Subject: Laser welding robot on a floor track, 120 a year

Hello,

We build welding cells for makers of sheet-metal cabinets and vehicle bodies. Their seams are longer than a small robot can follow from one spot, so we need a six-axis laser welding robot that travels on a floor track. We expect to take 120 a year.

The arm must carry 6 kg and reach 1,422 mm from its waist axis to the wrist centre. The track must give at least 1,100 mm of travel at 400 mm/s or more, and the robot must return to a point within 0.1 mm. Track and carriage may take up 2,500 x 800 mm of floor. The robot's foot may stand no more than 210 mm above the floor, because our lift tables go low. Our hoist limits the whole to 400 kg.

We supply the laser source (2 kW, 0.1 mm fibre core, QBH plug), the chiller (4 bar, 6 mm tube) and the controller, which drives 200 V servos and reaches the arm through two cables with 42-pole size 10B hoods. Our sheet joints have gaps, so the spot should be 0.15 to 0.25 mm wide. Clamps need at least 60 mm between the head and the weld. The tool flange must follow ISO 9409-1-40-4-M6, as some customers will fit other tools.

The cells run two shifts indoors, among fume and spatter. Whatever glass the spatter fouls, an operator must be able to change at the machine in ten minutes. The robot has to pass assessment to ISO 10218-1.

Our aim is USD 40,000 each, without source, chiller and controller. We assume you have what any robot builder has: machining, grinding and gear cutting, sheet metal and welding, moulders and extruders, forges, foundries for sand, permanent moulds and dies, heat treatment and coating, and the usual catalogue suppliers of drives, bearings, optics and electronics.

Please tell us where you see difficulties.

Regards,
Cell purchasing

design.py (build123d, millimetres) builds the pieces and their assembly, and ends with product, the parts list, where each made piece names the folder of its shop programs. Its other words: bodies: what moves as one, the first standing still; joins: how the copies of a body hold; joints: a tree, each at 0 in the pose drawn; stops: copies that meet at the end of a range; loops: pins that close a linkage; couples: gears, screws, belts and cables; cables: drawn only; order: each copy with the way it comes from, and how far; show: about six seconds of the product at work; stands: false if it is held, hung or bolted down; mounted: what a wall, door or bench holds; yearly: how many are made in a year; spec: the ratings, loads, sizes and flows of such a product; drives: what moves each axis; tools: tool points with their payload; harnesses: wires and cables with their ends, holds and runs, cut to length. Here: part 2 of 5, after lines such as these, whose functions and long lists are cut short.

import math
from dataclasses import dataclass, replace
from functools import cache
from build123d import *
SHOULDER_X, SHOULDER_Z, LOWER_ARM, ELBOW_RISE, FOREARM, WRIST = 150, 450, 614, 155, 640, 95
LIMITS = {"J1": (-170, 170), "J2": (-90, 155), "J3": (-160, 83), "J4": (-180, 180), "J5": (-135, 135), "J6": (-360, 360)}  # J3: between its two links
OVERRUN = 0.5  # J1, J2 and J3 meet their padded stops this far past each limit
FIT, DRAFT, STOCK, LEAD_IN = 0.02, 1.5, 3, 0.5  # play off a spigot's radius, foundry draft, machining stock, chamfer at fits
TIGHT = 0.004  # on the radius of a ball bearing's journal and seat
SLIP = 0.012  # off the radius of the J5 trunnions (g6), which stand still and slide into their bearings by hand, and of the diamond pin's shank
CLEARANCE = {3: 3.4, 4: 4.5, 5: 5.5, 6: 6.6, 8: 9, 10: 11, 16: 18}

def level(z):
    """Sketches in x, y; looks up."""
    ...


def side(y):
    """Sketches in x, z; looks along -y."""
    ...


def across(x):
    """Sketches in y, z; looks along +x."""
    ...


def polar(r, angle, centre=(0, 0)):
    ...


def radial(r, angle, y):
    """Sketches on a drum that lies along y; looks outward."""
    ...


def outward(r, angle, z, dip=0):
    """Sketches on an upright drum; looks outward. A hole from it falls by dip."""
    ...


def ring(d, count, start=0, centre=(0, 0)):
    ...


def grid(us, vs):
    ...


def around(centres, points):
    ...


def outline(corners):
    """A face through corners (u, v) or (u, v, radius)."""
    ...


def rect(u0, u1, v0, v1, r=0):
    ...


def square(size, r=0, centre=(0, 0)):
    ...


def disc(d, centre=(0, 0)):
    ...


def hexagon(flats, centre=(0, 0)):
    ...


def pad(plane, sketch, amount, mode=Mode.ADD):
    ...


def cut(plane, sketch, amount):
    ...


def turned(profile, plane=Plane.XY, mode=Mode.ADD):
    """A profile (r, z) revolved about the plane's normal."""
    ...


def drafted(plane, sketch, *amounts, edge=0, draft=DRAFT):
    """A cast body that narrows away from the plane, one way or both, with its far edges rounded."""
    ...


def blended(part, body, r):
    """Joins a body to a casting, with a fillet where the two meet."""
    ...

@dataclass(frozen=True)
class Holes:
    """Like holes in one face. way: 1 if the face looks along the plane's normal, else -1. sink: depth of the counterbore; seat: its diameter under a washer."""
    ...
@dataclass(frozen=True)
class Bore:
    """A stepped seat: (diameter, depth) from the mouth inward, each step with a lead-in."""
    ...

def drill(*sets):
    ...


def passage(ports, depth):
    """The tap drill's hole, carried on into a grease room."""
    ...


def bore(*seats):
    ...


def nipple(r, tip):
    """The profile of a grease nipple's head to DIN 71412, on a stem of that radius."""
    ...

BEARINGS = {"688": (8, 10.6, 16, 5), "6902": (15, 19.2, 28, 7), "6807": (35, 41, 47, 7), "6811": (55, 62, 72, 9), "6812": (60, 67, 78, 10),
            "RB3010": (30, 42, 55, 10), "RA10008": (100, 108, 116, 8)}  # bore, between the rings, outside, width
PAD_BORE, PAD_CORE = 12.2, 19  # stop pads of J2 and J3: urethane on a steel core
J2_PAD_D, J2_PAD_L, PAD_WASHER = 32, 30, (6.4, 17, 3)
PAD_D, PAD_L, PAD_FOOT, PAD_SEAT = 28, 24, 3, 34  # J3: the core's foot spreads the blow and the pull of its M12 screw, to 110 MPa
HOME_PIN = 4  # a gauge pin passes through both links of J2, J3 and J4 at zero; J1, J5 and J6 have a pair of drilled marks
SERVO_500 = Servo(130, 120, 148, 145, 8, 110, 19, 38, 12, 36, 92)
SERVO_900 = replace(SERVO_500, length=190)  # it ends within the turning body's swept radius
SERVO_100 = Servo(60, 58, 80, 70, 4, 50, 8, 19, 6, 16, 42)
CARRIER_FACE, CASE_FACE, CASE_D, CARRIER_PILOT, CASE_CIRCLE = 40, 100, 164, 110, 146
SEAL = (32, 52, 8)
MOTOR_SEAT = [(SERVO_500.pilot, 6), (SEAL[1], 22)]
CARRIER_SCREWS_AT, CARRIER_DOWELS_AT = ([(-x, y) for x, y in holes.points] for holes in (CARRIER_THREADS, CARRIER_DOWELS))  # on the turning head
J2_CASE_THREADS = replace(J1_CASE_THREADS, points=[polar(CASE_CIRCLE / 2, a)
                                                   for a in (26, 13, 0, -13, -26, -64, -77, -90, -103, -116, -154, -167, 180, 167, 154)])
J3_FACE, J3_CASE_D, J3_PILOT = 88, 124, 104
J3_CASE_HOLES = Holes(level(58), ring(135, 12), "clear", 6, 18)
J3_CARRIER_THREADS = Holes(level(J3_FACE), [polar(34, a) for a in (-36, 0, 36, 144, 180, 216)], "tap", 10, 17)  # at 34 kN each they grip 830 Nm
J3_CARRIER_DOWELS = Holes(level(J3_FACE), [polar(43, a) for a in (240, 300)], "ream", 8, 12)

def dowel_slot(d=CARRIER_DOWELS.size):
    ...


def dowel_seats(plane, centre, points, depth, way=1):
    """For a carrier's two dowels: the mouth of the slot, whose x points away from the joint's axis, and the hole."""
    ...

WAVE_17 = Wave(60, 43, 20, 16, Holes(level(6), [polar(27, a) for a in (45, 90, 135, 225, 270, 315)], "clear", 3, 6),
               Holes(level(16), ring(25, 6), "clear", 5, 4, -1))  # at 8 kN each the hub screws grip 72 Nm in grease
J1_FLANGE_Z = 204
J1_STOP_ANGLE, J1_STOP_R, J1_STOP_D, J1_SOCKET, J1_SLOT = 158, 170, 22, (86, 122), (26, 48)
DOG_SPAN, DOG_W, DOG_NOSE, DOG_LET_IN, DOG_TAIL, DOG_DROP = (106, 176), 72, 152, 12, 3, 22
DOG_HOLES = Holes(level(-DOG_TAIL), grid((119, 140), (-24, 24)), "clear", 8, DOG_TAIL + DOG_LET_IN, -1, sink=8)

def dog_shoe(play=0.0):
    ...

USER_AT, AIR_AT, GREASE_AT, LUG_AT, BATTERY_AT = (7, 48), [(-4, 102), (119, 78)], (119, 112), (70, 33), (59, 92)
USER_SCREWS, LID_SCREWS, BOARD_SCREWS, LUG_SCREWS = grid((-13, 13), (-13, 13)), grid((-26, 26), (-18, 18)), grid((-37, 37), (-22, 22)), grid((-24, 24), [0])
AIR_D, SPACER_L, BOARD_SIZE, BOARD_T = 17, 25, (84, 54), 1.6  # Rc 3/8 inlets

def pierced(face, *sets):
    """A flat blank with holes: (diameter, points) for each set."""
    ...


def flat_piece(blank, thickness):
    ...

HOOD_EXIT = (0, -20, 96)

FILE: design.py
def make_hood():
    with BuildPart() as part:
        pad(across(-21.5), outline([(-36.5, 9), (36.5, 9), (36.5, 50, 8), (10, 72, 8), (-36.5, 72, 4)]), 43)
        fillet(part.edges().filter_by(lambda e: abs(abs(e.center().X) - 21.5) < 0.01 and e.center().Z > 10), 3)
        pad(level(12), rect(-24, 24, -38.5, 38.5, 3), 8)  # locking lever
        pad(level(72), hexagon(30, HOOD_EXIT[:2]), 14)
        pad(level(86), disc(26, HOOD_EXIT[:2]), 10)
        cut(level(9), rect(-17, 17, -32, 32, 2), 15)
        cut(side(36.5), rect(-4, 4, 30, 44, 1), 2)  # notch for the lever's catch
    return part.part


USER_HOLES = Holes(level(3), USER_SCREWS, "clear", 3, 3)


def make_user_socket():
    with BuildPart() as part:
        pad(level(0), square(34, 4), 3)
        turned([(0, -10), (11.5, -10), (11.5, 0), (14, 0), (14, 15), (12, 15), (12, 12), (0, 12)])
        drill(USER_HOLES, Holes(level(12), [(0, 0)] + ring(9, 5) + ring(18, 11), "drill", 1.6, 4))
    return part.part


def make_socket_cap():
    with BuildPart() as part:
        turned([(13.7, 7), (17, 7), (17, 22, 2), (0, 22), (0, 15), (13.7, 15)])
    return part.part


def make_bulkhead(d):
    """Bulkhead fitting with a pipe thread outside and a 6 mm push-in end inside."""
    with BuildPart() as part:
        pad(level(0), hexagon(d + 4), 8)
        turned([(0, -16), (d / 2 - 0.5, -16, 0.5), (d / 2 - 0.5, 8), (d / 2 + 1, 8), (d / 2 + 1, 14, 1), (0, 14)])
        cut(level(14), disc(d - 3), -10)
        cut(level(4), disc(4), -20)
    return part.part


def make_grease_inlet():
    """The nipple of J1, with a 6 mm push-in end inside; its ball valve is drawn shut."""
    with BuildPart() as part:
        pad(level(0), hexagon(14), 8)
        turned([(0, -16), (4.5, -16, 0.5), *nipple(4.5, 17)])
        cut(level(4), disc(4), -20)
    return part.part


def make_bulkhead_nut(d):
    with BuildPart() as part:
        pad(level(0), hexagon(d + 3) - disc(d - 1), -4)
    return part.part


def make_board_spacer():
    with BuildPart() as part:
        pad(level(0), hexagon(5.5) - disc(3), -SPACER_L)
    return part.part


def make_battery_board():
    return flat_piece(pierced(rect(-BOARD_SIZE[0] / 2, BOARD_SIZE[0] / 2, -BOARD_SIZE[1] / 2, BOARD_SIZE[1] / 2), (3.2, BOARD_SCREWS)), BOARD_T)


BATTERY, PACK_AT = (30, 27, 15), (BATTERY_AT[0], BATTERY_AT[1] - 4)  # two half-AA cells
CLIP_T, CLIP_R, CLIP_HALF, CLIP_LEG, CLIP_BEND = 0.4, 2, 16.4, 12, 100  # each leg leans 0.4 into the pack
CLIP_LIP, CLIP_FLARE = 4, 40  # the lips open to 32.6


def battery_clip_section():
    knee = polar(CLIP_LEG, CLIP_BEND, (CLIP_HALF, CLIP_T))
    tip = polar(CLIP_LIP, CLIP_BEND - CLIP_FLARE, knee)
    behind_knee = polar(CLIP_T / math.cos(math.radians(CLIP_FLARE / 2)), CLIP_BEND - CLIP_FLARE / 2 - 90, knee)
    half = [(CLIP_HALF + CLIP_T * math.tan(math.radians(CLIP_BEND / 2)), 0, CLIP_R + CLIP_T), (*behind_knee, CLIP_R),
            polar(CLIP_T, CLIP_BEND - CLIP_FLARE - 90, tip), tip, (*knee, CLIP_R + CLIP_T), (CLIP_HALF, CLIP_T, CLIP_R)]
    return half + [(-x, *rest) for x, *rest in half[::-1]]


def make_battery_clip():
    with BuildPart() as part:
        pad(side(11), outline(battery_clip_section()), 22)
    return part.part


def make_battery():
    with BuildPart() as part:
        pad(side(BATTERY[1] / 2), rect(-BATTERY[0] / 2, BATTERY[0] / 2, 0, BATTERY[2], 5), BATTERY[1])
    return part.part


# ---------------------------------------------------------------- turning head; x forward, z up from the base's mounting face
SHOULDER = (SHOULDER_X, SHOULDER_Z)
HEAD_D, HEAD_UNDER, HEAD_RIM, HEAD_REAR, DUCT_Y, DUCT_FLOOR = 344, 174, 194, -72, -180, -112
TRAY_Z, TRAY_TOP, TRAY_WALL, POST_TOP, POSTS_Y = 184, 263, 6, 362, (-102, 134)
DUCT = [(HEAD_REAR, 184, 4), (38, 184, 10), (76, 286, 16), (12, 337, 18), (-56, 265), (HEAD_REAR, 265, 4)]
DUCT_ROOM = [(-62, 202, 6), (14, 202, 6), (30, 226), (52, 272, 8), (46, 292, 8), (26, 307, 8), (-6, 300, 8), (-50, 255), (-62, 255, 4)]
DUCT_SCREWS, DUCT_PLUG_AT = [(8, 317), (63, 281), (31, 205)], (-15, 275)
LOOP_Y, LOOP_OUT, LOOP_ANGLE, SLEEVE_D, BUSH_D = -156, (43, 312), 52, 37, 44
UPRIGHT = [(62, 188), (146, 188), (150, 236, 30), (302, 548, 98), (62, 548, 70)]
SHROUD = [(104, 206, 6), (136, 206, 6), (139, 239), (284, 537, 87), (40, 537), (40, 322), (104, 322)]
SHROUD_EDGE = [(12, 560), (26, 400, 150), (84, 325), (140, 325), (140, 560)]
WELL_FLOOR, J1_CARRIER_Z = 199, J1_FLANGE_Z - CARRIER_FACE
MOTOR_BASE_SEAT = Bore(level(HEAD_UNDER), (0, 0), [(162, WELL_FLOOR - HEAD_UNDER)], -1)
MOTOR_BASE = [(20, J1_CARRIER_Z), (CARRIER_PILOT / 2, J1_CARRIER_Z), (CARRIER_PILOT / 2, J1_CARRIER_Z - 4, LEAD_IN), (100, J1_CARRIER_Z - 4, 1),
              (100, HEAD_UNDER), (80.9, HEAD_UNDER), (80.9, J1_FLANGE_Z, 1),
              (SERVO_500.pilot / 2, J1_FLANGE_Z, LEAD_IN), (SERVO_500.pilot / 2, J1_FLANGE_Z - 6), (SEAL[1] / 2, J1_FLANGE_Z - 6, LEAD_IN),
              (SEAL[1] / 2, J1_FLANGE_Z - 22), (20, J1_FLANGE_Z - 22)]
MOTOR_BASE_HOLES = Holes(level(J1_CARRIER_Z - 4), [polar(90, a) for a in range(-130, 131, 26)], "clear", 8, HEAD_UNDER - J1_CARRIER_Z + 4, -1, sink=6)
MOTOR_BASE_THREADS = Holes(level(J1_FLANGE_Z), ring(SERVO_500.circle, 4, 45), "tap", 8, 16)
J2_MOTOR_SEAT = Bore(side(0), SHOULDER, MOTOR_SEAT, -1)
J2_CARRIER_SEAT = Bore(side(-CARRIER_FACE - 4), SHOULDER, [(CARRIER_PILOT, 4), (40, 22)])
J1_CARRIER_HOLES = Holes(level(J1_FLANGE_Z - 6), CARRIER_SCREWS_AT, "clear", 10, CARRIER_FACE - 6, sink=13, seat=21)
J2_CARRIER_HOLES = Holes(side(-6), around([SHOULDER], CARRIER_SCREWS_AT), "clear", 10, CARRIER_FACE - 6, -1, sink=13, seat=21)
J1_DOWEL_SLOT, J1_DOWEL_HOLE = dowel_seats(level(J1_CARRIER_Z), (0, 0), CARRIER_DOWELS_AT, 12, -1)
J2_DOWEL_SLOT, J2_DOWEL_HOLE = dowel_seats(side(-CARRIER_FACE), SHOULDER, CARRIER_DOWELS_AT, 12)
# The lower arm's flanks meet two pads. Each lies in a half-round bed of a cast anvil, which takes the blow: 20 MPa at the drive's peak
# with the arm's weight (19 kN), and about 70 MPa in a run-on. The core floats on its screw, which only keeps the pad in the bed
J2_STOP_R, J2_STOP_Y, ARM_FLANK, ANVIL_HALF = 118, -100, 62, 26
J2_STOP_LEAD = math.degrees(math.asin((ARM_FLANK + J2_PAD_D / 2) / J2_STOP_R))
J2_END_ANGLES = (90 - LIMITS["J2"][0] + OVERRUN, 90 - LIMITS["J2"][1] - OVERRUN)  # of the arm, as it meets each pad
J2_STOP_THREADS = Holes(side(J2_STOP_Y), [polar(J2_STOP_R, a + hand * J2_STOP_LEAD, SHOULDER) for a, hand in zip(J2_END_ANGLES, (1, -1))], "tap", 6, 16)
HOME_LUG_ANGLE, HOME_LUG_R = -72, 88
HEAD_HOME = Holes(side(-41), [polar(HOME_LUG_R, HOME_LUG_ANGLE, SHOULDER)], "ream", HOME_PIN, 12)
HEAD_MARK = Holes(across(HEAD_D / 2), [(0, HEAD_UNDER + 6)], "mark", 2, 2)
SWITCH_PAD_THREADS = Holes(side(-115), [(94, 293), (104, 285), (114, 297)], "tap", 5, 10)  # for the optional shoulder limit switch
TRAY_SCREWS = [(-92, -112), (-152, 0), (-92, 112)]
HARNESS_SLOT = (-137, -101, -48, 58, 15)
HEAD_THREADS = [Holes(level(HEAD_UNDER), MOTOR_BASE_HOLES.points, "tap", 8, 15, -1),
                Holes(side(0), ring(SERVO_900.circle, 4, 45, SHOULDER), "tap", 8, 16, -1),
                Holes(level(POST_TOP), grid([0], POSTS_Y), "tap", 10, 22), Holes(side(DUCT_Y), DUCT_SCREWS, "tap", 5, 12),
                Holes(level(HEAD_UNDER), TRAY_SCREWS, "tap through", 6, TRAY_Z - HEAD_UNDER, -1),
                Holes(level(HEAD_UNDER), [polar(161, a) for a in (-65, -52, -39, 45, 58)], "tap through", 8, HEAD_RIM - HEAD_UNDER + 3, -1)]  # for dogs that narrow the range
DOG_AT = Rot(0, 0, J1_STOP_ANGLE - 180) * Pos(0, 0, HEAD_UNDER)
DOG_THREADS = Holes(Plane(DOG_AT).offset(DOG_LET_IN), DOG_HOLES.points, "tap", 8, 20, -1)
STOP_NOTCH = (J1_STOP_D + 2, polar(J1_STOP_R, 37))  # a new stop pin goes in through it
# The waist loop's turning end is tied to a hanger that hooks round the slot's end, and comes up through the slot with it
HANGER_AT, HANGER_X, HANGER_W, HANGER_H, HANGER_T = Rot(0, 0, 60) * Pos(0, 121, TRAY_Z + TRAY_WALL), (-17, 8), 20, 25, 3
HANGER_HOLES = Holes(level(HANGER_T), grid([3], (-5, 5)), "clear", 4, HANGER_H)  # for screws above and the tie below
HANGER_THREADS = Holes(Plane(HANGER_AT).offset(-TRAY_WALL), HANGER_HOLES.points, "tap through", 4, TRAY_Z - HEAD_UNDER)
# The outlets of J1 and J2 lie on the motors' side, so that grease passes through the reducers
J1_OUTLET_AT = (16, 183)  # angle and height
J1_OUTLET, J2_OUTLET = Holes(outward(HEAD_D / 2, *J1_OUTLET_AT), [(0, 0)], "tap", 10, 14), Holes(across(62), [(-29, SHOULDER_Z)], "tap", 10, 14, -1)
OUTLET_WAYS = [passage(J1_OUTLET, 92), passage(J2_OUTLET, 70)]
MOTOR_BASE_WAY = Holes(outward(82, *J1_OUTLET_AT, dip=8), [(0, 0)], "drill", 6, 65)
HEAD_TAB_HOLES = Holes(side(-42), grid((140, 160), [568]), "drill", 6, 42)
LEAD_BUSH_D = 24  # the encoder's plug passes its seat; the power plug's shell goes on after threading
J2_LEAD_HOLE = Holes(level(316), [(52, 140)], "drill", LEAD_BUSH_D, 9)


def duct_mouth():
    x, z = polar(1, LOOP_ANGLE)
    return Plane((LOOP_OUT[0], LOOP_Y, LOOP_OUT[1]), (0, 1, 0), (x, 0, z))


@cache
def head_skin():
    with BuildPart() as part:
        add(drafted(side(0), outline(UPRIGHT), 41, -90, edge=4, draft=1.1))
        add(drafted(side(100), outline(SHROUD), 100, draft=1.1), mode=Mode.SUBTRACT)
        cut(across(0), outline(SHROUD_EDGE), 300)
        add(drafted(side(0), disc(168, SHOULDER), CARRIER_FACE + 4 + STOCK, -STOCK))
        blended(part, drafted(side(0), rect(126, 176, 530, 582, 5), 41, edge=2), 8)
        turned([(0, HEAD_UNDER - STOCK), (HEAD_D / 2, HEAD_UNDER - STOCK), (HEAD_D / 2, HEAD_RIM, 3), (90, HEAD_RIM + 4), (0, HEAD_RIM + 4)])
        add(drafted(side(0), outline([(HEAD_REAR - 5, 188), (100, 188), (100, 318, 12), (-14, 318, 12), (HEAD_REAR - 5, 258, 8)]), 112, -112, edge=4,
                    draft=1.1))
        blended(part, drafted(side(0), outline([(90, 188), (138, 188), (140, 240, 8), (90, 296)]), 96, edge=4), 8)
        add(drafted(side(-90), outline(DUCT), -90 - DUCT_Y + STOCK, draft=1.1))
        blended(part, drafted(side(90), outline([(HEAD_REAR, 204, 6), (82, 204, 10), (82, 316, 10), (-12, 316, 12), (HEAD_REAR, 258, 8)]), -80,
                              edge=3, draft=1.1), 8)
        (rear, rear_in), (front, front_in) = ([polar(reach, angle, at) for reach in (ANVIL_HALF, -ANVIL_HALF)]
                                              for angle, at in zip(J2_END_ANGLES, J2_STOP_THREADS.points))
        anvil = [(*rear, 5), (*rear_in, 5), (*front_in, 5), (*front, 5), (114, 300, 5), (10, 300, 5)]
        add(drafted(side(-36), outline(anvil), J2_PAD_L - 36 - J2_STOP_Y, edge=2, draft=1.1))
        for at in J2_STOP_THREADS.points:
            add(drafted(side(-36), disc(PAD_CORE + 7, at), STOCK - 36 - J2_STOP_Y, draft=1.1))
        add(drafted(side(-40), rect(83, 128, 276, 306, 9), 75, edge=2, draft=1.1))  # switch pad
        for y in POSTS_Y:
            add(drafted(level(300), square(30, 6, (0, y)), POST_TOP + STOCK - 300))
    return part.part


@cache
def head_rooms():
    """The motor well, the harness duct, and the passage of the shoulder motor's leads."""
    with BuildPart() as part:
        pad(level(WELL_FLOOR), rect(-130, 84, -86, 86, 34), 134)
        pad(level(WELL_FLOOR), disc(154), -40)
        add(drafted(side(DUCT_Y - 6), outline(DUCT_ROOM), DUCT_Y - 6 - DUCT_FLOOR, draft=1.1))
        pad(across(-90), rect(-172, DUCT_FLOOR - 2, 204, 253, 8), 40)
        pad(duct_mouth().offset(10), rect(-60, BUSH_D / 2, -BUSH_D / 2, BUSH_D / 2, BUSH_D / 2), -40)
        pad(side(162), outline([(-90, 212), (74, 212, 8), (74, 308, 8), (-8, 308, 8), (-66, 252), (-90, 252)]), 58)
        pad(level(WELL_FLOOR + 130), rect(0, 61.5, -63, 0, 4), 64)  # the motor passes the anvil
    return part.part


def make_turning_head():
    with BuildPart() as part:
        add(head_skin())
        add(head_rooms(), mode=Mode.SUBTRACT)
        cut(level(HEAD_UNDER), disc(360), -10)
        cut(level(POST_TOP), rect(-20, 20, -130, 160), 10)
        cut(across(HEAD_REAR), rect(-200, 200, TRAY_Z, 300), -120)
        cut(side(DUCT_Y), rect(-100, 100, 170, 360), 10)
        cut(J2_CARRIER_SEAT.plane, disc(180, SHOULDER), 10)
        cut(side(0), disc(169, SHOULDER), -100)
        cut(level(HEAD_UNDER), rect(*HARNESS_SLOT), 20)
        cut(Plane(DOG_AT), dog_shoe(2 * FIT), DOG_LET_IN)
        cut(level(HEAD_UNDER), disc(*STOP_NOTCH), HEAD_RIM + 2 - HEAD_UNDER)
        for at in J2_STOP_THREADS.points:
            cut(side(J2_STOP_Y), disc(J2_PAD_D, at), J2_PAD_L + 1)
        bore(MOTOR_BASE_SEAT, J2_MOTOR_SEAT, J2_CARRIER_SEAT)
        cut(J2_DOWEL_SLOT, dowel_slot(), -J2_DOWEL_HOLE.depth)
        drill(J2_CARRIER_HOLES, J2_DOWEL_HOLE, J2_STOP_THREADS, *HEAD_THREADS, DOG_THREADS, HANGER_THREADS, HEAD_TAB_HOLES, HEAD_HOME, HEAD_MARK,
              SWITCH_PAD_THREADS, J2_LEAD_HOLE, J1_OUTLET, J2_OUTLET, *OUTLET_WAYS)
    return part.part


def make_motor_base():
    with BuildPart() as part:
        turned(MOTOR_BASE)
        cut(J1_DOWEL_SLOT, dowel_slot(), -J1_DOWEL_HOLE.depth)
        drill(MOTOR_BASE_HOLES, MOTOR_BASE_THREADS, J1_CARRIER_HOLES, J1_DOWEL_HOLE, MOTOR_BASE_WAY)
    return part.part


def make_harness_hanger():
    """A short length of channel; its upper leg lies on z = 0."""
    (x0, x1), t, under = HANGER_X, HANGER_T, HANGER_T - HANGER_H
    with BuildPart() as part:
        pad(side(HANGER_W / 2), rect(x0, x1, under, t) - rect(x0 + t, x1, under + t, 0), HANGER_W)
        drill(HANGER_HOLES)
    return part.part


TRAY = [(HEAD_REAR, -180), (-90, -180, 10), (-162, -156, 6), (-162, -92, 12), (-200, -92, 8), (-240, 0, 150), (-200, 94, 8), (-150, 94, 8),
        (-150, 168, 6), (HEAD_REAR, 168)]
TRAY_ROOM = [(-50, -173), (-89, -173, 6), (-155, -151, 6), (-155, -85, 18), (-195, -85, 6), (-232, 0, 143), (-195, 87, 6), (-143, 87, 14),
             (-143, 161, 6), (-50, 161)]
TRAY_MOUTH, TRAY_RIM = [(-50, -162), (-88, -162, 6), (-144, -143, 6), (-144, -74, 20), (-187, -74, 6), (-214, 0, 130), (-187, 76, 6), (-132, 76, 20),
                        (-132, 150, 6), (-50, 150)], 8
LID_POINTS = [(-81, -168), (-150, -146), (-150, -100), (-191, -80), (-213, 0), (-191, 82), (-138, 104), (-138, 156), (-81, 156)]
TRAY_NOTCH = (-83, -50, -42, 42, 11)  # clears the motor base
TRAY_HOLES = Holes(level(TRAY_Z + TRAY_WALL), TRAY_SCREWS, "clear", 6, TRAY_WALL)
TRAY_THREADS = [Holes(level(TRAY_TOP), LID_POINTS, "tap through", 5, TRAY_RIM), Holes(side(DUCT_Y), grid([-81], (197, 240)), "tap through", 5, 9)]
TRAY_RIB = (-161, -143, -168, -150)
TRAY_RIB_THREADS = Holes(side(TRAY_RIB[2]), grid([-152], (197, 240)), "tap", 5, 12, sink=2.5)
TRAY_MOUNTS = Holes(level(TRAY_Z), [(-116, -75)], "tap through", 5, TRAY_WALL, -1)
TRAY_HANGER_HOLES = Holes(Plane(HANGER_AT), HANGER_HOLES.points, "clear", 4, TRAY_WALL)
SHEET_T = 2
SWITCH_BOX = (-133, -88, 56, 166, 44)  # x, y and height


@cache
def tray_skin():
    with BuildPart() as part:
        add(drafted(level(TRAY_TOP + 2), outline([(x + STOCK + 2 if x == HEAD_REAR else x, *rest) for x, *rest in TRAY]), TRAY_Z - TRAY_TOP - 2,
                    draft=1.1))
        add(drafted(level(TRAY_TOP + 2), rect(-92, HEAD_REAR + 4, DUCT_Y - STOCK, DUCT_Y + 9, 2), TRAY_Z - TRAY_TOP - 2, draft=1.1))
        add(drafted(level(TRAY_TOP + 2), rect(*TRAY_RIB, 3), TRAY_Z - TRAY_TOP - 2, draft=1.1))
    return part.part


@cache
def tray_room():
    with BuildPart() as part:
        add(drafted(level(TRAY_TOP - TRAY_RIM), outline(TRAY_ROOM), TRAY_Z + TRAY_WALL + TRAY_RIM - TRAY_TOP, edge=3, draft=1.1))
        pad(level(TRAY_TOP - TRAY_RIM), outline(TRAY_MOUTH), TRAY_RIM + 3)
    return part.part


def make_harness_tray():
    with BuildPart() as part:
        add(tray_skin())
        add(tray_room(), mode=Mode.SUBTRACT)
        cut(level(TRAY_TOP), square(600), 10)
        cut(across(HEAD_REAR), square(600), 30)
        cut(side(DUCT_Y), square(600), 10)
        cut(level(TRAY_Z), rect(*HARNESS_SLOT), 10)
        cut(level(TRAY_Z), rect(*TRAY_NOTCH), 10)
        drill(TRAY_HOLES, *TRAY_THREADS, TRAY_RIB_THREADS, TRAY_MOUNTS, TRAY_HANGER_HOLES)
    return part.part


def tray_lid_blank():
    notch = [(HEAD_REAR, 50), (-86, 50, 4), (-86, -50, 4), (HEAD_REAR, -50)]
    return pierced(outline(TRAY + notch), (5.5, LID_POINTS), (4, grid((-141, -97), [-57])))  # the small holes are for a cable clip


def make_tray_lid():
    return flat_piece(tray_lid_blank(), SHEET_T)


def duct_cover_blank():
    return pierced(outline([(-90, 185, 3), *DUCT[1:4], (-56, 264), (-90, 264, 3)]), (5.5, DUCT_SCREWS + TRAY_THREADS[1].points),
                   (CLEARANCE[8], [DUCT_PLUG_AT]))


def make_duct_cover():
    return flat_piece(duct_cover_blank(), SHEET_T)

def make_switch_box():
    """Cover of the optional waist limit switch: a top with four walls folded down."""
    x0, x1, y0, y1, high = SWITCH_BOX
    t, r = SHEET_T, 2 * SHEET_T
    arch = lambda a, b: outline([(a, 0), (a, high, r), (b, high, r), (b, 0), (b - t, 0), (b - t, high - t, t), (a + t, high - t, t), (a + t, 0)])
    with BuildPart() as part:
        pad(side(y1 - r), arch(x0, x1), y1 - y0 - 2 * r)
        pad(across(x0 + r), arch(y0, y1), x1 - x0 - 2 * r)
        cut(side(y0), disc(22, ((x0 + x1) / 2, 20)), -t)
    return part.part


def make_blind_grommet():
    with BuildPart() as part:
        turned([(0, -4), (11, -4), (11.5, -SHEET_T), (11, -SHEET_T), (11, 0), (17, 0), (16, 3), (0, 4)])
    return part.part


BRACKET_T, BRACKET_X, BRACKET_Y, BRACKET_H, BRACKET_EAR = 6, (-64, 14), (-128, 160), 52, 96
BRACKET_EYE, BRACKET_STUB = (BRACKET_Y[1] - 28, BRACKET_EAR - 26), 15  # the stub clears the lower arm on its squeezed stop pad


def bracket_web():
    """The upright leg, in y and height."""
    y0, y1 = BRACKET_Y
    return pierced(outline([(y0, 0), (y1, 0), (y1, BRACKET_EAR, 10), (y1 - 56, BRACKET_EAR, 10), (y1 - 56, BRACKET_H, 20), (y0 + 50, BRACKET_H, 8),
                            (y0 + 40, BRACKET_STUB, 6), (y0, BRACKET_STUB)]), (24, [BRACKET_EYE]))


def make_lifting_bracket():
    (x0, x1), t = BRACKET_X, BRACKET_T
    with BuildPart() as part:
        pad(side(BRACKET_Y[1]), outline([(x1, 0), (x1, t), (x0 + t, t, 8), (x0 + t, BRACKET_EAR), (x0, BRACKET_EAR), (x0, 0, 8 + t)]),
            BRACKET_Y[1] - BRACKET_Y[0])
        pad(across(x0), bracket_web(), x1 - x0, Mode.INTERSECT)
        drill(Holes(level(t), grid([0], POSTS_Y), "clear", 10, t))
    return part.part


def make_harness_bush():
    """Split rubber bush with a bead at each end; its seat squeezes it onto the harness."""
    r = BUSH_D / 2 + 0.5
    with BuildPart() as part:
        turned([(SLEEVE_D / 2, -10), (r + 1, -10, 1), (r + 1, -8), (r, -8), (r, -2), (r + 1, -2), (r + 1, 0), (SLEEVE_D / 2, 0)])
    return part.part


def make_lead_bush():
    """Split rubber bush that seals and grips a motor's leads."""
    r = LEAD_BUSH_D / 2 + 0.4
    return turned_piece([(3.5, -9), (r, -9, 1), (r, 0), (r + 3, 0), (r + 3, 3, 1), (3.5, 3)])


def make_tie_mount():
    """Screwed saddle for a cable tie; the bundle lies along x."""
    with BuildPart() as part:
        pad(level(0), rect(-7, 20, -7, 7, 2), 3)
        pad(level(3), rect(8, 20, -7, 7, 2), 6)
        cut(side(7), rect(11, 17, 3, 6), 14)
        cut(level(0), disc(5.5), 3)
    return part.part


# ---------------------------------------------------------------- lower arm; z from the shoulder to the elbow
ELBOW = (0, LOWER_ARM)
ARM_PARTING, ARM_OUT, ARM_WALL, ARM_WINDOW = -112, -188, 8, 78
J3_MOTOR_Y = -22
ARM_ROWS = [(-30, 56, -117, -106, 3), (20, 58, -130, -104, 10), (80, 62, -166, -100, 16), (150, 59, ARM_OUT, -92, 20), (300, 58, ARM_OUT, -92, 20),
            (440, 57, ARM_OUT, -94, 20), (500, 55, -168, -102, 14), (560, 54, -136, -106, 9), (590, 54, -128, -107, 8)]  # z, half width, outer and inner y, corner radius
# The core, in like rows. Its outer corners are rounded off beside the lower mouth, where the wall leads the arm's twist round the opening
ARM_CORE_OUT, ARM_CORE_R = ARM_OUT + ARM_WALL, 10
ARM_CORE_ROWS = [(96, 40, -156, -118, ARM_CORE_R), (140, 49, -176, -100, 34), (152, 49, ARM_CORE_OUT, -100, 44), (162, 49, ARM_CORE_OUT, -100, ARM_CORE_R),
                 (430, 49, ARM_CORE_OUT, -102, ARM_CORE_R), (495, 40, -158, -120, ARM_CORE_R)]
ARM_CASE_SEAT = Bore(side(-86), (0, 0), [(CASE_D, CASE_FACE - 86), (40, CASE_FACE - 84)], -1)
ARM_CARRIER_SEAT = Bore(side(-104), ELBOW, [(J3_PILOT, 6)], -1)
ARM_CASE_HOLES = Holes(side(-135), J2_CASE_THREADS.points, "clear", 8, 35, sink=20)
ARM_RECESS = 126  # from the middle plane to the floor round the J3 screws
ARM_CARRIER_HOLES = Holes(side(-135), around([ELBOW], J3_CARRIER_THREADS.points), "clear", 10, 25, sink=12, seat=22)  # hard washers: 155 MPa on the casting
ARM_DOWEL_SLOT, ARM_DOWEL_HOLE = dowel_seats(side(-110), ELBOW, J3_CARRIER_DOWELS.points, 9, -1)
ARM_GREASE = [Holes(side(-100), [(12, -50)], "tap through", 10, 18, -1),
              Holes(side(-110), around([ELBOW], [(-10, 38)]), "tap through", 10, ARM_RECESS - 110, -1)]  # inlets of J2 and J3
ARM_GREASE_WAY = (side(-112), (-17, 17, LOWER_ARM - 12, LOWER_ARM + 45, 7))  # from the inlet of J3 to the reducer's bore
ARM_FIXTURE = Holes(side(-88), grid((-18, 18), (128, 478)), "drill", 8, 34, -1)  # for the milling fixture, under the harness
ARM_CLAMPS_Z = (170, 390)
ARM_PADS = [(40, ARM_FLANK, 226, 274), (-ARM_FLANK, -40, 270, 320)]  # on the flanks: x and z
ARM_CLAMP_HOLES = Holes(side(ARM_OUT - 1), grid((-31, 31), ARM_CLAMPS_Z), "clear", 6, ARM_WALL + 1, sink=2)
CLAMP_THREADS, CLAMP_GAP = Holes(level(0), grid((-31, 31), [0]), "tap", 6, 12, -1), (SLEEVE_D - 1, SLEEVE_D - 2)  # wide and deep
ARM_HOME = [Holes(side(-86), [polar(HOME_LUG_R, HOME_LUG_ANGLE)], "ream", HOME_PIN, 31, -1), Holes(side(-104), [(79, LOWER_ARM)], "ream", HOME_PIN, 29, -1)]
J3_STOP_R, J3_STOP_Y, J3_LUG_R, J3_LUG_D = 99, -100, 84, 24  # one pad on the casing, between two lugs of the arm
J3_STOP_ANGLE = 90 + sum(LIMITS["J3"]) / 2
J3_LUG_ANGLE = 180 - (LIMITS["J3"][1] - LIMITS["J3"][0]) / 2 - OVERRUN - math.degrees(
    math.acos((J3_STOP_R ** 2 + J3_LUG_R ** 2 - (PAD_D + J3_LUG_D) ** 2 / 4) / (2 * J3_STOP_R * J3_LUG_R)))


def flowing(rows, count):
    """Rows at even steps, on curves through the given rows that never overshoot them."""
    rates = [[(v - u) / (b[0] - a[0]) for u, v in zip(a, b)] for a, b in zip(rows, rows[1:])]
    slopes = [rates[0], *([2 * p * q / (p + q) if p * q > 0 else 0 for p, q in zip(a, b)] for a, b in zip(rates, rates[1:])), rates[-1]]
    for i in range(count):
        z = rows[0][0] + (rows[-1][0] - rows[0][0]) * i / (count - 1)
        k = max(j for j in range(len(rows) - 1) if rows[j][0] <= z)
        h = rows[k + 1][0] - rows[k][0]
        t = (z - rows[k][0]) / h
        yield [(1 + 2 * t) * (1 - t) ** 2 * a + t * (1 - t) ** 2 * h * p + t * t * (3 - 2 * t) * b + t * t * (t - 1) * h * q
               for a, b, p, q in zip(rows[k], rows[k + 1], slopes[k], slopes[k + 1])]


def arm_section(z, half, outer, inner, r):
    lean = math.tan(math.radians(3))
    right = [(half - lean * (ARM_PARTING - outer), outer, r), (half, ARM_PARTING), (half - lean * (inner - ARM_PARTING), inner, r / 2)]
    return (level(z) * outline(right + [(-x, *rest) for x, *rest in right[::-1]])).outer_wire()


@cache
def arm_skin():
    with BuildPart() as part:
        add(Solid.make_loft([arm_section(*row) for row in flowing(ARM_ROWS, 25)]))
        blended(part, drafted(side(ARM_PARTING), disc(182), 5, -26 - STOCK, edge=2), 2)
        add(drafted(side(ARM_PARTING), disc(152, ELBOW), 22, -8 - STOCK, edge=5))
        for angle in (0, 90, 180):
            add(drafted(side(ARM_PARTING), disc(20, polar(74, angle, ELBOW)), 20, -5, edge=2))
        for hand in (-1, 1):
            lug = Pos(*ELBOW) * Rot(0, 0, hand * J3_LUG_ANGLE - 90) * rect(50, J3_LUG_R + J3_LUG_D / 2, -J3_LUG_D / 2, J3_LUG_D / 2, J3_LUG_D / 2)
            add(drafted(side(ARM_PARTING), lug, 18, -7, edge=2, draft=1.1))
        add(drafted(side(ARM_PARTING), Rot(0, 0, HOME_LUG_ANGLE) * rect(70, 94, -26, 26, 6), 4, -26 - STOCK, edge=2))
        for span in ARM_PADS:
            add(drafted(side(ARM_PARTING), rect(*span, 5), 36, -9, edge=2, draft=1.1))
        turned([(19, ARM_RECESS), (52, ARM_RECESS), (62, 148), (15, 148)], Plane((0, 0, LOWER_ARM), (1, 0, 0), (0, -1, 0)), Mode.SUBTRACT)
    return part.part


def arm_scoops():
    """The two mouths through which the harness enters and leaves."""
    w = ARM_WINDOW / 2
    return [(side(-118), outline([(-w, -40), (w, -40), (w, 156, w - 1), (-w, 156, w - 1)])),
            (side(-120), outline([(-w, 446, w - 1), (w, 446, w - 1), (w, 536, 8), (-w, 536, 8)]))]


@cache
def arm_room():
    sections = [level(z) * outline([(-w, y0, r), (w, y0, r), (w, y1, ARM_CORE_R), (-w, y1, ARM_CORE_R)]) for z, w, y0, y1, r in ARM_CORE_ROWS]
    with BuildPart() as part:
        add(Solid.make_loft([face.outer_wire() for face in sections], ruled=True))
        for plane, mouth in arm_scoops():
            pad(plane, mouth, 80)
    return part.part


def make_lower_arm():
    with BuildPart() as part:
        add(arm_skin())
        add(arm_room(), mode=Mode.SUBTRACT)
        cut(ARM_CASE_SEAT.plane, disc(200), -10)
        cut(ARM_CARRIER_SEAT.plane, disc(160, ELBOW), -10)
        bore(ARM_CASE_SEAT, ARM_CARRIER_SEAT)
        cut(ARM_GREASE_WAY[0], rect(*ARM_GREASE_WAY[1]), -2)
        cut(ARM_DOWEL_SLOT, dowel_slot(), -ARM_DOWEL_HOLE.depth)
        drill(ARM_CASE_HOLES, ARM_CARRIER_HOLES, ARM_DOWEL_HOLE, *ARM_GREASE, ARM_CLAMP_HOLES, *ARM_HOME, ARM_FIXTURE)
    return part.part


def clamp_gap():
    wide, deep = CLAMP_GAP
    return rect(-wide / 2, wide / 2, -wide / 2 - 1, deep, wide / 2)


def make_harness_clamp():
    """A saddle that is set over the laid harness; its screws squeeze the padded sleeve against the arm's wall."""
    with BuildPart() as part:
        pad(level(0), rect(-37, 37, -6, 6), 42)
        cut(side(6), clamp_gap(), 12)
        drill(CLAMP_THREADS)
    return part.part


# ---------------------------------------------------------------- elbow casing; x forward and z up from the elbow axis
ROLL = (0, ELBOW_RISE)
CASING_PARTING, CASING_REAR, CASING_FRONT, CASING_SIDE, CASING_D, CASING_STOCK = -40, 50, 214, -70, 140, 5
J4_MOTOR_X, J4_WAVE_X = 36, 46
ROLL_SEAL, GENERATOR_SEAL = (35, 45, 7), (14, 22, 4)
CASING_MOTOR_SEAT = Bore(side(J3_MOTOR_Y), (0, 0), MOTOR_SEAT + [(40, 35)], -1)
CASING_CASE_SEAT = Bore(side(J3_MOTOR_Y - CARRIER_FACE), (0, 0), [(J3_CASE_D, 5)])
CASING_WAVE_SEAT = Bore(across(CASING_REAR), ROLL, [(WAVE_17.outside, 2), (BEARINGS["6807"][2] - 2 * TIGHT, 24), (ROLL_SEAL[1], 32), (38, 38)], -1)
CASING_BEARING_SEAT = Bore(across(CASING_FRONT), ROLL, [(116, 8), (110, 36)])
SIDE_COVER, SIDE_COVER_H, SIDE_SCREWS = (78, 198, 96, 214), 18, grid((88, 188), (105, 205))
CASING_ROOM = (86, 192, 102, 208, 30)
# The side cover parts through the harness's bush: a saddle on the casing carries the harness, and the cover's notch slides down over both
ELBOW_LOOP_AT, HARNESS_SADDLE_W = (140, 130), 64
HARNESS_SADDLE_SCREWS = around([ELBOW_LOOP_AT], grid((-24, 24), [-27]))
ADAPTER_HOLES = Holes(level(0), ring(86, 4), "clear", 5, CASING_REAR - J4_MOTOR_X, -1, sink=5)
ADAPTER_THREADS = Holes(level(0), ring(SERVO_100.circle, 4, 45), "tap through", 4, CASING_REAR - J4_MOTOR_X, -1)
RETAINER_HOLES = Holes(level(8), ring(127, 8, 22.5), "clear", 4, 8, sink=4.5)
MOTOR_COVER_HOLES = Holes(across(CASING_REAR), around([ROLL], grid((-55, 55), (-55, 55))), "clear", 4, 12)
J4_LEAD_AT, J3_LEAD_AT = (41, ELBOW_RISE + 41), (130, 122)
CASING_LUGS, CASING_MOUNT = [(-66, 64), (-76, -52)], (112, 146)
CASING_HOLES = [Holes(side(J3_MOTOR_Y), ring(SERVO_500.circle, 4, 45), "tap", 8, 16, -1),
                Holes(CASING_CASE_SEAT.plane, J3_CASE_HOLES.points, "tap", 6, 14),
                Holes(side(CASING_SIDE), SIDE_SCREWS + HARNESS_SADDLE_SCREWS, "tap", 4, 10),
                Holes(across(CASING_REAR), around([ROLL], ADAPTER_HOLES.points), "tap", 5, 13, -1),
                Holes(across(CASING_REAR), MOTOR_COVER_HOLES.points, "tap", 4, 10, -1),
                Holes(across(CASING_FRONT), around([ROLL], RETAINER_HOLES.points), "tap", 4, 10),
                Holes(across(CASING_REAR + 2), around([ROLL], WAVE_17.rim_holes.points), "tap", 3, 7, -1),
                Holes(across(CASING_REAR), [J4_LEAD_AT], "drill", 13, 56, -1),
                Holes(side(67), [CASING_MOUNT], "tap through", 5, 9, -1),
                Holes(side(-59), CASING_LUGS, "drill", 10, 34), Holes(side(-59), grid((-12, 8), [-97]), "drill", 6, 24)]
J3_LEAD_HOLE = Holes(side(68), [J3_LEAD_AT], "drill", LEAD_BUSH_D, 14, -1)
J3_OUTLET = Holes(radial(83, 165, -50), [(0, 0)], "tap", 10, 14)  # on the motor's side, so that grease passes through the reducer
J3_STOP_THREAD = Holes(side(J3_STOP_Y), [polar(J3_STOP_R, J3_STOP_ANGLE)], "tap", 12, 24)
ROLL_HOME_AT = (-63.5, 0)
CASING_HOME = [Holes(CASING_CASE_SEAT.plane, [(ARM_HOME[1].points[0][0], 0)], "ream", HOME_PIN, 10),
               Holes(across(CASING_FRONT), around([ROLL], [ROLL_HOME_AT]), "ream", HOME_PIN, 8)]
J4_GREASE = Holes(side(67), grid([61], (ELBOW_RISE - 12, ELBOW_RISE + 12)), "tap", 6, 9, -1)  # inlet and outlet
# Inlet and vent of the J4 crossed roller: their tap drills open into its seat, over the two grease holes of its outer ring
ROLL_BEARING_GREASE = [Holes(level(ELBOW_RISE + hand * CASING_D / 2), [(CASING_FRONT - 5, 0)], "tap", 6, 10, hand) for hand in (1, -1)]
USER_PAD_THREADS = Holes(level(ELBOW_RISE + 80), grid((68, 138), (-30, 30)), "tap", 6, 12)


@cache
def casing_skin():
    parting = side(CASING_PARTING)
    with BuildPart() as part:
        add(drafted(parting, rect(CASING_REAR - CASING_STOCK, CASING_FRONT + CASING_STOCK, 84, 227, 5), 27, -107, edge=0, draft=1.1))
        fillet(part.edges().filter_by(Axis.X).filter_by(lambda e: abs(e.center().Y) > 60), 2)
        pad(across(CASING_REAR - 10), outline([(-68, 70), (20, 70), (68, 100, 30), (68, 210, 30), (20, 240), (-68, 240)]), 190, Mode.INTERSECT)
        add(drafted(parting, outline([(20, -78), (92, 18, 40), (176, 90), (176, 100), (52, 100), (52, 82), (0, 82)]), 17, -14, edge=3))
        blended(part, drafted(parting, disc(166), 22 + STOCK, -18 - STOCK), 4)
        for x, z in CASING_LUGS:
            reach = math.hypot(x, z)
            blended(part, drafted(parting, Rot(0, 0, math.degrees(math.atan2(z, x))) * outline([(60, -38), (reach + 18, 0, 12), (60, 38)]), 18, -14,
                                  edge=2), 4)
        blended(part, drafted(parting, rect(-24, 20, -110, -70, 5), 18, -4, edge=2), 8)  # tab for the user's conduit
        add(drafted(parting, rect(*SIDE_COVER, 12), 30 + STOCK))
        add(drafted(parting, Pos(*J3_STOP_THREAD.points[0]) * rect(-15.5, 50, -15.5, 15.5, 15.5), CASING_PARTING - J3_STOP_Y + STOCK, draft=1.1))
        add(drafted(parting, disc(30, polar(82, J3_STOP_ANGLE)), 21))
        for x in (68, 138):
            add(drafted(parting, rect(x - 11, x + 11, 210, ELBOW_RISE + 84, 5), 4, -82, edge=2, draft=1.1))  # pads for the user's equipment
    return part.part


def casing_room():
    with BuildPart() as part:
        add(drafted(side(CASING_SIDE - 10), rect(*CASING_ROOM), -138, edge=8, draft=1.1))
        for at in HARNESS_SADDLE_SCREWS:
            add(drafted(side(CASING_SIDE - 10), disc(13, at), -28, edge=3), mode=Mode.SUBTRACT)
    return part.part


def make_elbow_casing():
    with BuildPart() as part:
        add(casing_skin())
        add(casing_room(), mode=Mode.SUBTRACT)
        cut(CASING_CASE_SEAT.plane, disc(166), 10)
        cut(side(J3_STOP_Y), square(400), 10)
        cut(CASING_MOTOR_SEAT.plane, disc(170), -10)
        cut(side(CASING_SIDE), rect(60, 210, SIDE_COVER[2] - 1, 220), 10)
        cut(across(CASING_REAR), rect(-110, 80, 84, 240), -10)
        cut(across(CASING_FRONT), square(200, 0, ROLL), 10)
        cut(across(CASING_FRONT), square(200, 0, ROLL) - disc(CASING_D, ROLL), -14)
        cut(USER_PAD_THREADS.plane, rect(50, 160, -50, 50), 10)
        bore(CASING_MOTOR_SEAT, CASING_CASE_SEAT, CASING_WAVE_SEAT, CASING_BEARING_SEAT)
        drill(*CASING_HOLES, USER_PAD_THREADS, J4_GREASE, passage(J4_GREASE, 50), J3_OUTLET, passage(J3_OUTLET, 66), J3_STOP_THREAD, *CASING_HOME,
              J3_LEAD_HOLE, *ROLL_BEARING_GREASE)
    return part.part


MOTOR_COVER_END = -82
MOTOR_COVER_THREADS = Holes(side(-62.5), grid((-10, 6), [118]), "tap", 5, 6.5)
MOTOR_COVER_BACKING, MOTOR_COVER_BACKING_T = (-17, 13, 111, 125, 6), 12.5  # a boss inside keeps these threads blind


@cache
def motor_cover_skin():
    with BuildPart() as part:
        add(drafted(across(CASING_REAR + 2), rect(-65, 65, 84.5, 220, 12), -14, edge=3))
        add(drafted(across(CASING_REAR + 2), square(122, 32, ROLL), MOTOR_COVER_END - CASING_REAR - 2, edge=12))
        add(drafted(across(CASING_REAR + 2), rect(-50, 50, 85, 125, 6), -92, edge=3, draft=1.1))  # skirt
        for rib in (rect(-58, -20, 106, 136, 6), rect(-46, -12, 186, 218, 6)):
            add(drafted(across(CASING_REAR + 2), rib, MOTOR_COVER_END - CASING_REAR + 6, edge=3, draft=1.1))
        add(drafted(across(CASING_REAR + 2), rect(-63, -40, 108, 130, 4), -74, edge=2, draft=1.1))
    return part.part


def motor_cover_room():
    with BuildPart() as part:
        add(drafted(across(CASING_REAR + 3), square(112, 27, ROLL), MOTOR_COVER_END - CASING_REAR + 2, edge=8))
        add(drafted(MOTOR_COVER_THREADS.plane, rect(*MOTOR_COVER_BACKING), -MOTOR_COVER_BACKING_T, edge=2), mode=Mode.SUBTRACT)
        fillet(part.edges(Select.NEW), 2)
    return part.part


def make_motor_cover():
    with BuildPart() as part:
        add(motor_cover_skin())
        add(motor_cover_room(), mode=Mode.SUBTRACT)
        cut(across(CASING_REAR), square(200, 0, ROLL), 10)
        drill(MOTOR_COVER_HOLES, MOTOR_COVER_THREADS)
    return part.part


ELBOW_USER_AT, ELBOW_AIR_AT = (120, 183), [(174, 183), (174, 156)]
SIDE_COVER_Y = CASING_SIDE - SIDE_COVER_H
SIDE_COVER_BORE = Bore(side(SIDE_COVER_Y), ELBOW_LOOP_AT, [(BUSH_D, 6)])
SIDE_COVER_HOLES = [Holes(side(SIDE_COVER_Y), SIDE_SCREWS, "clear", 4, SIDE_COVER_H, sink=10),
                    Holes(side(SIDE_COVER_Y), [ELBOW_USER_AT], "drill", 24, 6),
                    Holes(side(SIDE_COVER_Y), ELBOW_AIR_AT, "drill", AIR_D, 6),
                    Holes(side(SIDE_COVER_Y), around([ELBOW_USER_AT], USER_SCREWS), "tap through", 3, 6)]
HARNESS_SADDLE_BORE = Bore(side(CASING_SIDE), ELBOW_LOOP_AT, [(BUSH_D + 6, SIDE_COVER_H - 6), (BUSH_D, SIDE_COVER_H)], -1)
HARNESS_SADDLE_HOLES = Holes(side(SIDE_COVER_Y), HARNESS_SADDLE_SCREWS, "clear", 4, SIDE_COVER_H, sink=6)


def harness_saddle_outline(play=0.0, below=0):
    (x, z), half = ELBOW_LOOP_AT, HARNESS_SADDLE_W / 2 + play
    return rect(x - half, x + half, SIDE_COVER[2] - below, z + play, 5 + play)


def cover_notch():
    return harness_saddle_outline(0.2, 8)


def make_harness_saddle():
    with BuildPart() as part:
        pad(side(CASING_SIDE), harness_saddle_outline(), SIDE_COVER_H)
        bore(HARNESS_SADDLE_BORE)
        drill(HARNESS_SADDLE_HOLES)
    return part.part


@cache
def casing_cover_skin():
    with BuildPart() as part:
        add(drafted(side(CASING_SIDE + 2), rect(*SIDE_COVER, 12), SIDE_COVER_H, edge=5))
        for boss in (rect(96, 152, 161, 206, 10), disc(54, ELBOW_LOOP_AT), *(disc(25, at) for at in ELBOW_AIR_AT)):
            add(drafted(side(SIDE_COVER_Y + 4), boss, 6))
    return part.part


def casing_cover_room():
    return drafted(side(CASING_SIDE + 3), rect(*CASING_ROOM), SIDE_COVER_H - 3, edge=2)


def make_casing_cover():
    with BuildPart() as part:
        add(casing_cover_skin())
        add(casing_cover_room(), mode=Mode.SUBTRACT)
        cut(side(CASING_SIDE), square(600), -10)
        cut(side(SIDE_COVER_Y), square(600), 10)
        bore(SIDE_COVER_BORE)
        cut(side(CASING_SIDE), cover_notch(), SIDE_COVER_H)
        drill(*SIDE_COVER_HOLES)
    return part.part


# The turned pieces of J4, along z in the forearm's direction
ADAPTER = [(25, 0, LEAD_IN), (50, 0, 1), (50, 14, LEAD_IN), (30, 14, LEAD_IN), (30, 6.5), (GENERATOR_SEAL[1] / 2, 6.5, 0.3),
           (GENERATOR_SEAL[1] / 2, 2.5), (25, 2.5)]
ROLL_JOURNAL, ROLL_NECK, ROLL_FLANGE = 17.5 + TIGHT, (25, 19, 130), 138  # the harness coils round the neck: diameter, from, to
ROLL_SHAFT = [(0, -3), (8 - FIT, -3, LEAD_IN), (8 - FIT, 0), (ROLL_JOURNAL, 0, 1), (ROLL_JOURNAL, ROLL_NECK[2]), (29, ROLL_NECK[2], LEAD_IN),
              (29, ROLL_FLANGE, LEAD_IN), (10 - FIT / 2, ROLL_FLANGE), (10 - FIT / 2, 145, 1), (0, 145)]
ROLL_SCREWS = Holes(level(11), ring(40, 6, 90)[1:], "clear", 6, 13)  # at 12 kN each they grip 140 Nm
ROLL_SHAFT_HOLES = [Holes(level(0), WAVE_17.hub_holes.points, "tap", 5, 9.5, -1), Holes(level(ROLL_FLANGE), ROLL_SCREWS.points, "tap through", 6, 8),
                    Holes(level(ROLL_FLANGE), [(0, 20)], "drill", 14, 8)]
ROLL_HUB = [(29.5, -10, LEAD_IN), (53, -10, 1), (53, 0), (50, 0), (50, 7.8, LEAD_IN), (31 - FIT, 7.8), (31 - FIT, 11, LEAD_IN), (10, 11),
            (10, -2, LEAD_IN), (29.5, -2)]
ROLL_HUB_HOLES = Holes(level(-10), ring(80, 6), "clear", 8, 17.8, -1, sink=8.5)
ROLL_HUB_WAY = replace(ROLL_SHAFT_HOLES[2], plane=level(11), depth=13)
RETAINER_HOME = Holes(level(8), [ROLL_HOME_AT], "drill", HOME_PIN + 1, 8)
NIP = 0.2  # a clamp ring stands this far off its housing, and so bears on the bearing
RETAINER = [(55.5, 0), (57.8, 0), (57.8, NIP), (CASING_D / 2, NIP), (CASING_D / 2, 8, 1), (55.5, 8, LEAD_IN)]


def turned_piece(profile, *holes):
    with BuildPart() as part:
        turned(profile)
        drill(*holes)
    return part.part


def make_roll_motor_adapter():
    return turned_piece(ADAPTER, ADAPTER_HOLES, ADAPTER_THREADS)


def make_roll_shaft():
    with BuildPart() as part:
        turned(ROLL_SHAFT)
        cut(level(ROLL_NECK[1]), disc(40) - disc(ROLL_NECK[0]), ROLL_NECK[2] - ROLL_NECK[1])
        drill(*ROLL_SHAFT_HOLES)
    return part.part


def make_roll_hub():
    return turned_piece(ROLL_HUB, ROLL_HUB_HOLES, ROLL_HUB_WAY, ROLL_SCREWS)


def make_roll_bearing_ring():
    return turned_piece(RETAINER, RETAINER_HOLES, RETAINER_HOME)


# ---------------------------------------------------------------- forearm; x forward from the wrist centre
FOREARM_H, FOREARM_W, CHEEK_OUT, CHEEK_IN, SEAT_Y, FORK_X, COVER_REAR = 96, 130, 50, 36, 42, -92, -272
FOREARM_FOOT, NECK_D = CASING_FRONT - FOREARM, 86
BELT_PITCH, BELT_W, BELT_T, BELT_Y = 4.5, 6, 1.2, 53.5
BELTS = {"J5": (124, 22, 1), "J6": (86, 20, -1)}  # teeth of the belt and of both pulleys, side
MOTOR_X = {axis: -(belt - teeth) * BELT_PITCH / 2 for axis, (belt, teeth, _) in BELTS.items()}
COVER_SCREWS = [(COVER_REAR - 40, 0), *grid((-200, -73), (-40, 40))]
FRONT_SCREW = (40, 0)
HOUSING_HOLES = Holes(level(CHEEK_OUT), ring(76, 4, 45), "clear", 4, CHEEK_OUT - SEAT_Y, sink=4.2)
HOUSING_THREAD = Holes(level(CHEEK_OUT), [FRONT_SCREW], "tap through", 5, CHEEK_OUT - SEAT_Y)
NECK_BORE = Bore(across(FOREARM_FOOT), (0, 0), [(62, 4)], -1)
NECK_THREADS = Holes(across(FOREARM_FOOT), ROLL_HUB_HOLES.points, "tap", 8, 13, -1)
RING_ACCESS = Holes(across(FOREARM_FOOT + 9), RETAINER_HOLES.points, "drill", 8, 11, -1)
FOREARM_HOME = replace(RING_ACCESS, points=[ROLL_HOME_AT], kind="ream", size=HOME_PIN)
FORK_MARK = Holes(level(FOREARM_H / 2 + 1), [(0, -CHEEK_IN - 3)], "mark", 2, 3)
CHEEK_BORES = [Bore(side(hand * CHEEK_OUT), (0, 0), [(90, CHEEK_OUT - SEAT_Y), (64, CHEEK_OUT - CHEEK_IN)], -hand) for hand in (1, -1)]
PLATE_SLOTS = grid([0], (-38, 38))
FOREARM_THREADS = [Holes(side(hand * CHEEK_OUT), COVER_SCREWS, "tap", 5, 9, -hand) for hand in (1, -1)] + \
                  [Holes(side(hand * SEAT_Y), HOUSING_HOLES.points, "tap through", 4, SEAT_Y - CHEEK_IN, -hand) for hand in (1, -1)] + \
                  [Holes(side(hand * SEAT_Y), around([(MOTOR_X[axis], 0)], PLATE_SLOTS), "tap", 4, 14, -hand) for axis, (_, _, hand) in BELTS.items()]
SIDE_H = FOREARM_W / 2 - CHEEK_OUT
BELT_WAY_R, BELT_WAY_DEPTH = 21, 12.5  # milled from the joint face: 1.5 clear of the motor shafts and 1.8 of the pulleys
SIDE_HOLES = Holes(level(SIDE_H), COVER_SCREWS + [FRONT_SCREW], "clear", 5, SIDE_H, sink=10.5)


def stadium(r):
    return rect(COVER_REAR - r, r, -r, r, r)


def plate_pocket(axis):
    return rect(MOTOR_X[axis] - 16, MOTOR_X[axis] + 16, -44, 44, 6)


@cache
def forearm_skin():
    with BuildPart() as part:
        add(drafted(side(0), stadium(FOREARM_H / 2 + 1), CHEEK_OUT + 2, -CHEEK_OUT - 2, draft=1.1))
        add(drafted(side(0), rect(FOREARM_FOOT + 8, COVER_REAR, -19, 19), 45, -45, edge=4, draft=3))  # side ribs
        turned([(0, -STOCK), (56, -STOCK), (56, 6), (CASING_D / 2, 6), (CASING_D / 2, 20, 2), (NECK_D / 2, 20, 4), (NECK_D / 2, 150), (0, 150)],
               across(FOREARM_FOOT))
    return part.part


@cache
def forearm_rooms():
    """The fork's gap, the motor bay with its bosses, and the way through the neck."""
    with BuildPart() as part:
        pad(side(60), rect(-300, FORK_X - 8, -41, 41, 22), 120)
        for point in grid([-200], (-40, 40)):
            cut(side(60), disc(14, point), 120)
        for axis, (_, _, hand) in BELTS.items():
            for _, z in PLATE_SLOTS:
                cut(side(hand * 60), rect(MOTOR_X[axis] - 9, MOTOR_X[axis] + 9, z - 5, z + 5, 3), hand * 40)
        pad(side(CHEEK_IN), rect(FORK_X, 70, -70, 70), 2 * CHEEK_IN)
        turned([(0, -10), (28, -10), (28, 22), (36, 30), (36, 118), (26, 128), (26, 134), (0, 134)], across(FOREARM_FOOT))
    return part.part


def make_forearm():
    with BuildPart() as part:
        add(forearm_skin())
        add(forearm_rooms(), mode=Mode.SUBTRACT)
        cut(across(FOREARM_FOOT), square(200), -10)
        cut(across(FOREARM_FOOT), square(200) - disc(106), 9)
        for axis, (_, _, hand) in BELTS.items():
            cut(side(hand * CHEEK_OUT), stadium(60), -hand * 10)
            cut(side(hand * SEAT_Y), plate_pocket(axis), -hand * 10)
        bore(NECK_BORE, *CHEEK_BORES)
        drill(NECK_THREADS, RING_ACCESS, FOREARM_HOME, FORK_MARK, *FOREARM_THREADS)
    return part.part


@cache
def side_cover_skin():
    with BuildPart() as part:
        add(drafted(level(-2), stadium(FOREARM_H / 2), 6, draft=2))
        add(drafted(level(4), stadium(FOREARM_H / 2 - 0.5), SIDE_H - 4, edge=8, draft=50))
    return part.part


def side_cover_room():
    return drafted(level(-3), stadium(34), SIDE_H - 1, edge=2, draft=12)


def make_side_cover():
    with BuildPart() as part:
        add(side_cover_skin())
        add(side_cover_room(), mode=Mode.SUBTRACT)
        cut(level(0), stadium(60), -10)
        cut(level(0), stadium(BELT_WAY_R), BELT_WAY_DEPTH)
        drill(SIDE_HOLES)
    return part.part


MOTOR_PLATE_T = 4
MOTOR_PLATE_THREADS = Holes(level(MOTOR_PLATE_T), ring(SERVO_100.circle, 4, 45), "tap through", 4, MOTOR_PLATE_T)


def motor_plate_blank():
    """The slots let the motor shift to tighten its belt."""
    quarter = [(31, 31, 6), (11, 31, 2), (11, 43.5, 4)]
    half = quarter + [(-x, *rest) for x, *rest in quarter[::-1]]
    slots = [rect(-4, 4, z - 2.25, z + 2.25, 2.25) for _, z in PLATE_SLOTS]
    return outline(half + [(x, -z, r) for x, z, r in half[::-1]]).cut(disc(SERVO_100.pilot + 0.4), *slots)


def make_motor_plate():
    with BuildPart() as part:
        pad(level(0), motor_plate_blank(), MOTOR_PLATE_T)
        drill(MOTOR_PLATE_THREADS)
    return part.part


GROOVE_W, GROOVE_DEPTH, GROOVE_R, GROOVE_FLANK = 3.2, 1.8, 1, 18  # for the S4.5M tooth, 2.93 wide and 1.71 high


def pulley_tip(teeth):
    return round(teeth * BELT_PITCH / math.pi / 2 - 0.4, 1)


def pulley_profile(teeth, driven):
    """z is the distance from the forearm's middle. The motor's pulley guides the belt on its inner edge, the driven one on its outer edge."""
    tip, r = pulley_tip(teeth), 4 + FIT
    if driven:
        return [(r, CHEEK_OUT, 0.3), (5.2, CHEEK_OUT), (5.2, 51), (tip, 51), (tip, 59.7), (tip + 2, 59.7), (tip + 2, 60.7), (r, 60.7)]
    return [(r, SEAT_Y + 3, 0.3), (10, SEAT_Y + 3, LEAD_IN), (10, 52), (tip + 2, 52), (tip + 2, 53.3), (tip, 53.3), (tip, 60.5), (r, 60.5)]


def pulley_thread(teeth, driven):
    r = pulley_tip(teeth) if driven else 10
    return Holes(across(r), [(0, 55 if driven else 48.5)], "tap through", 3, r - 3)


def pulley_groove(teeth):
    tip, slope = pulley_tip(teeth), math.tan(math.radians(GROOVE_FLANK))
    half = [(tip + 3, GROOVE_W / 2 + 3 * slope, 0), (tip - GROOVE_DEPTH, GROOVE_W / 2 - GROOVE_DEPTH * slope, GROOVE_R)]
    return outline(half + [(x, -y, r) for x, y, r in half[::-1]])


def make_pulley(teeth, driven):
    with BuildPart() as part:
        turned(pulley_profile(teeth, driven))
        for k in range(teeth):
            cut(level(59.7 if driven else 53.3), Rot(0, 0, 360 * k / teeth) * pulley_groove(teeth), -9 if driven else 9)
        drill(pulley_thread(teeth, driven))
    return part.part


def make_belt(axis):
    r = pulley_tip(BELTS[axis][1])
    loop = lambda r: rect(MOTOR_X[axis] - r, r, -r, r, r)
    with BuildPart() as part:
        pad(level(BELT_Y), loop(r + BELT_T) - loop(r + FIT), BELT_W)
    return part.part


# ---------------------------------------------------------------- wrist; z of each turned piece is the distance from the wrist centre
SHIM = 0.5  # peeled to take up the wrist's end play in the fork
SEAT_688, SEAT_6902 = (BEARINGS[code][2] / 2 - TIGHT for code in ("688", "6902"))
WRIST_SEAL, FLANGE_SEAL = (8, 14, 4), (50, 58, 4)
TRUNNION = [(32 - FIT, SEAT_Y), (44.8, SEAT_Y, LEAD_IN), (44.8, CHEEK_OUT), (SEAT_688, CHEEK_OUT, 0.3), (SEAT_688, 45), (WRIST_SEAL[1] / 2, 45, 0.3),
            (WRIST_SEAL[1] / 2, 40.5), (6, 40.5)]
BEND_HOUSING = [(24, 24, LEAD_IN), (30 - SLIP, 24, LEAD_IN), (30 - SLIP, 34), (32 - FIT, 34, 0.3), *TRUNNION, (6, 37), (SEAT_688, 37),
                (SEAT_688, 34, 0.3), (24, 34)]
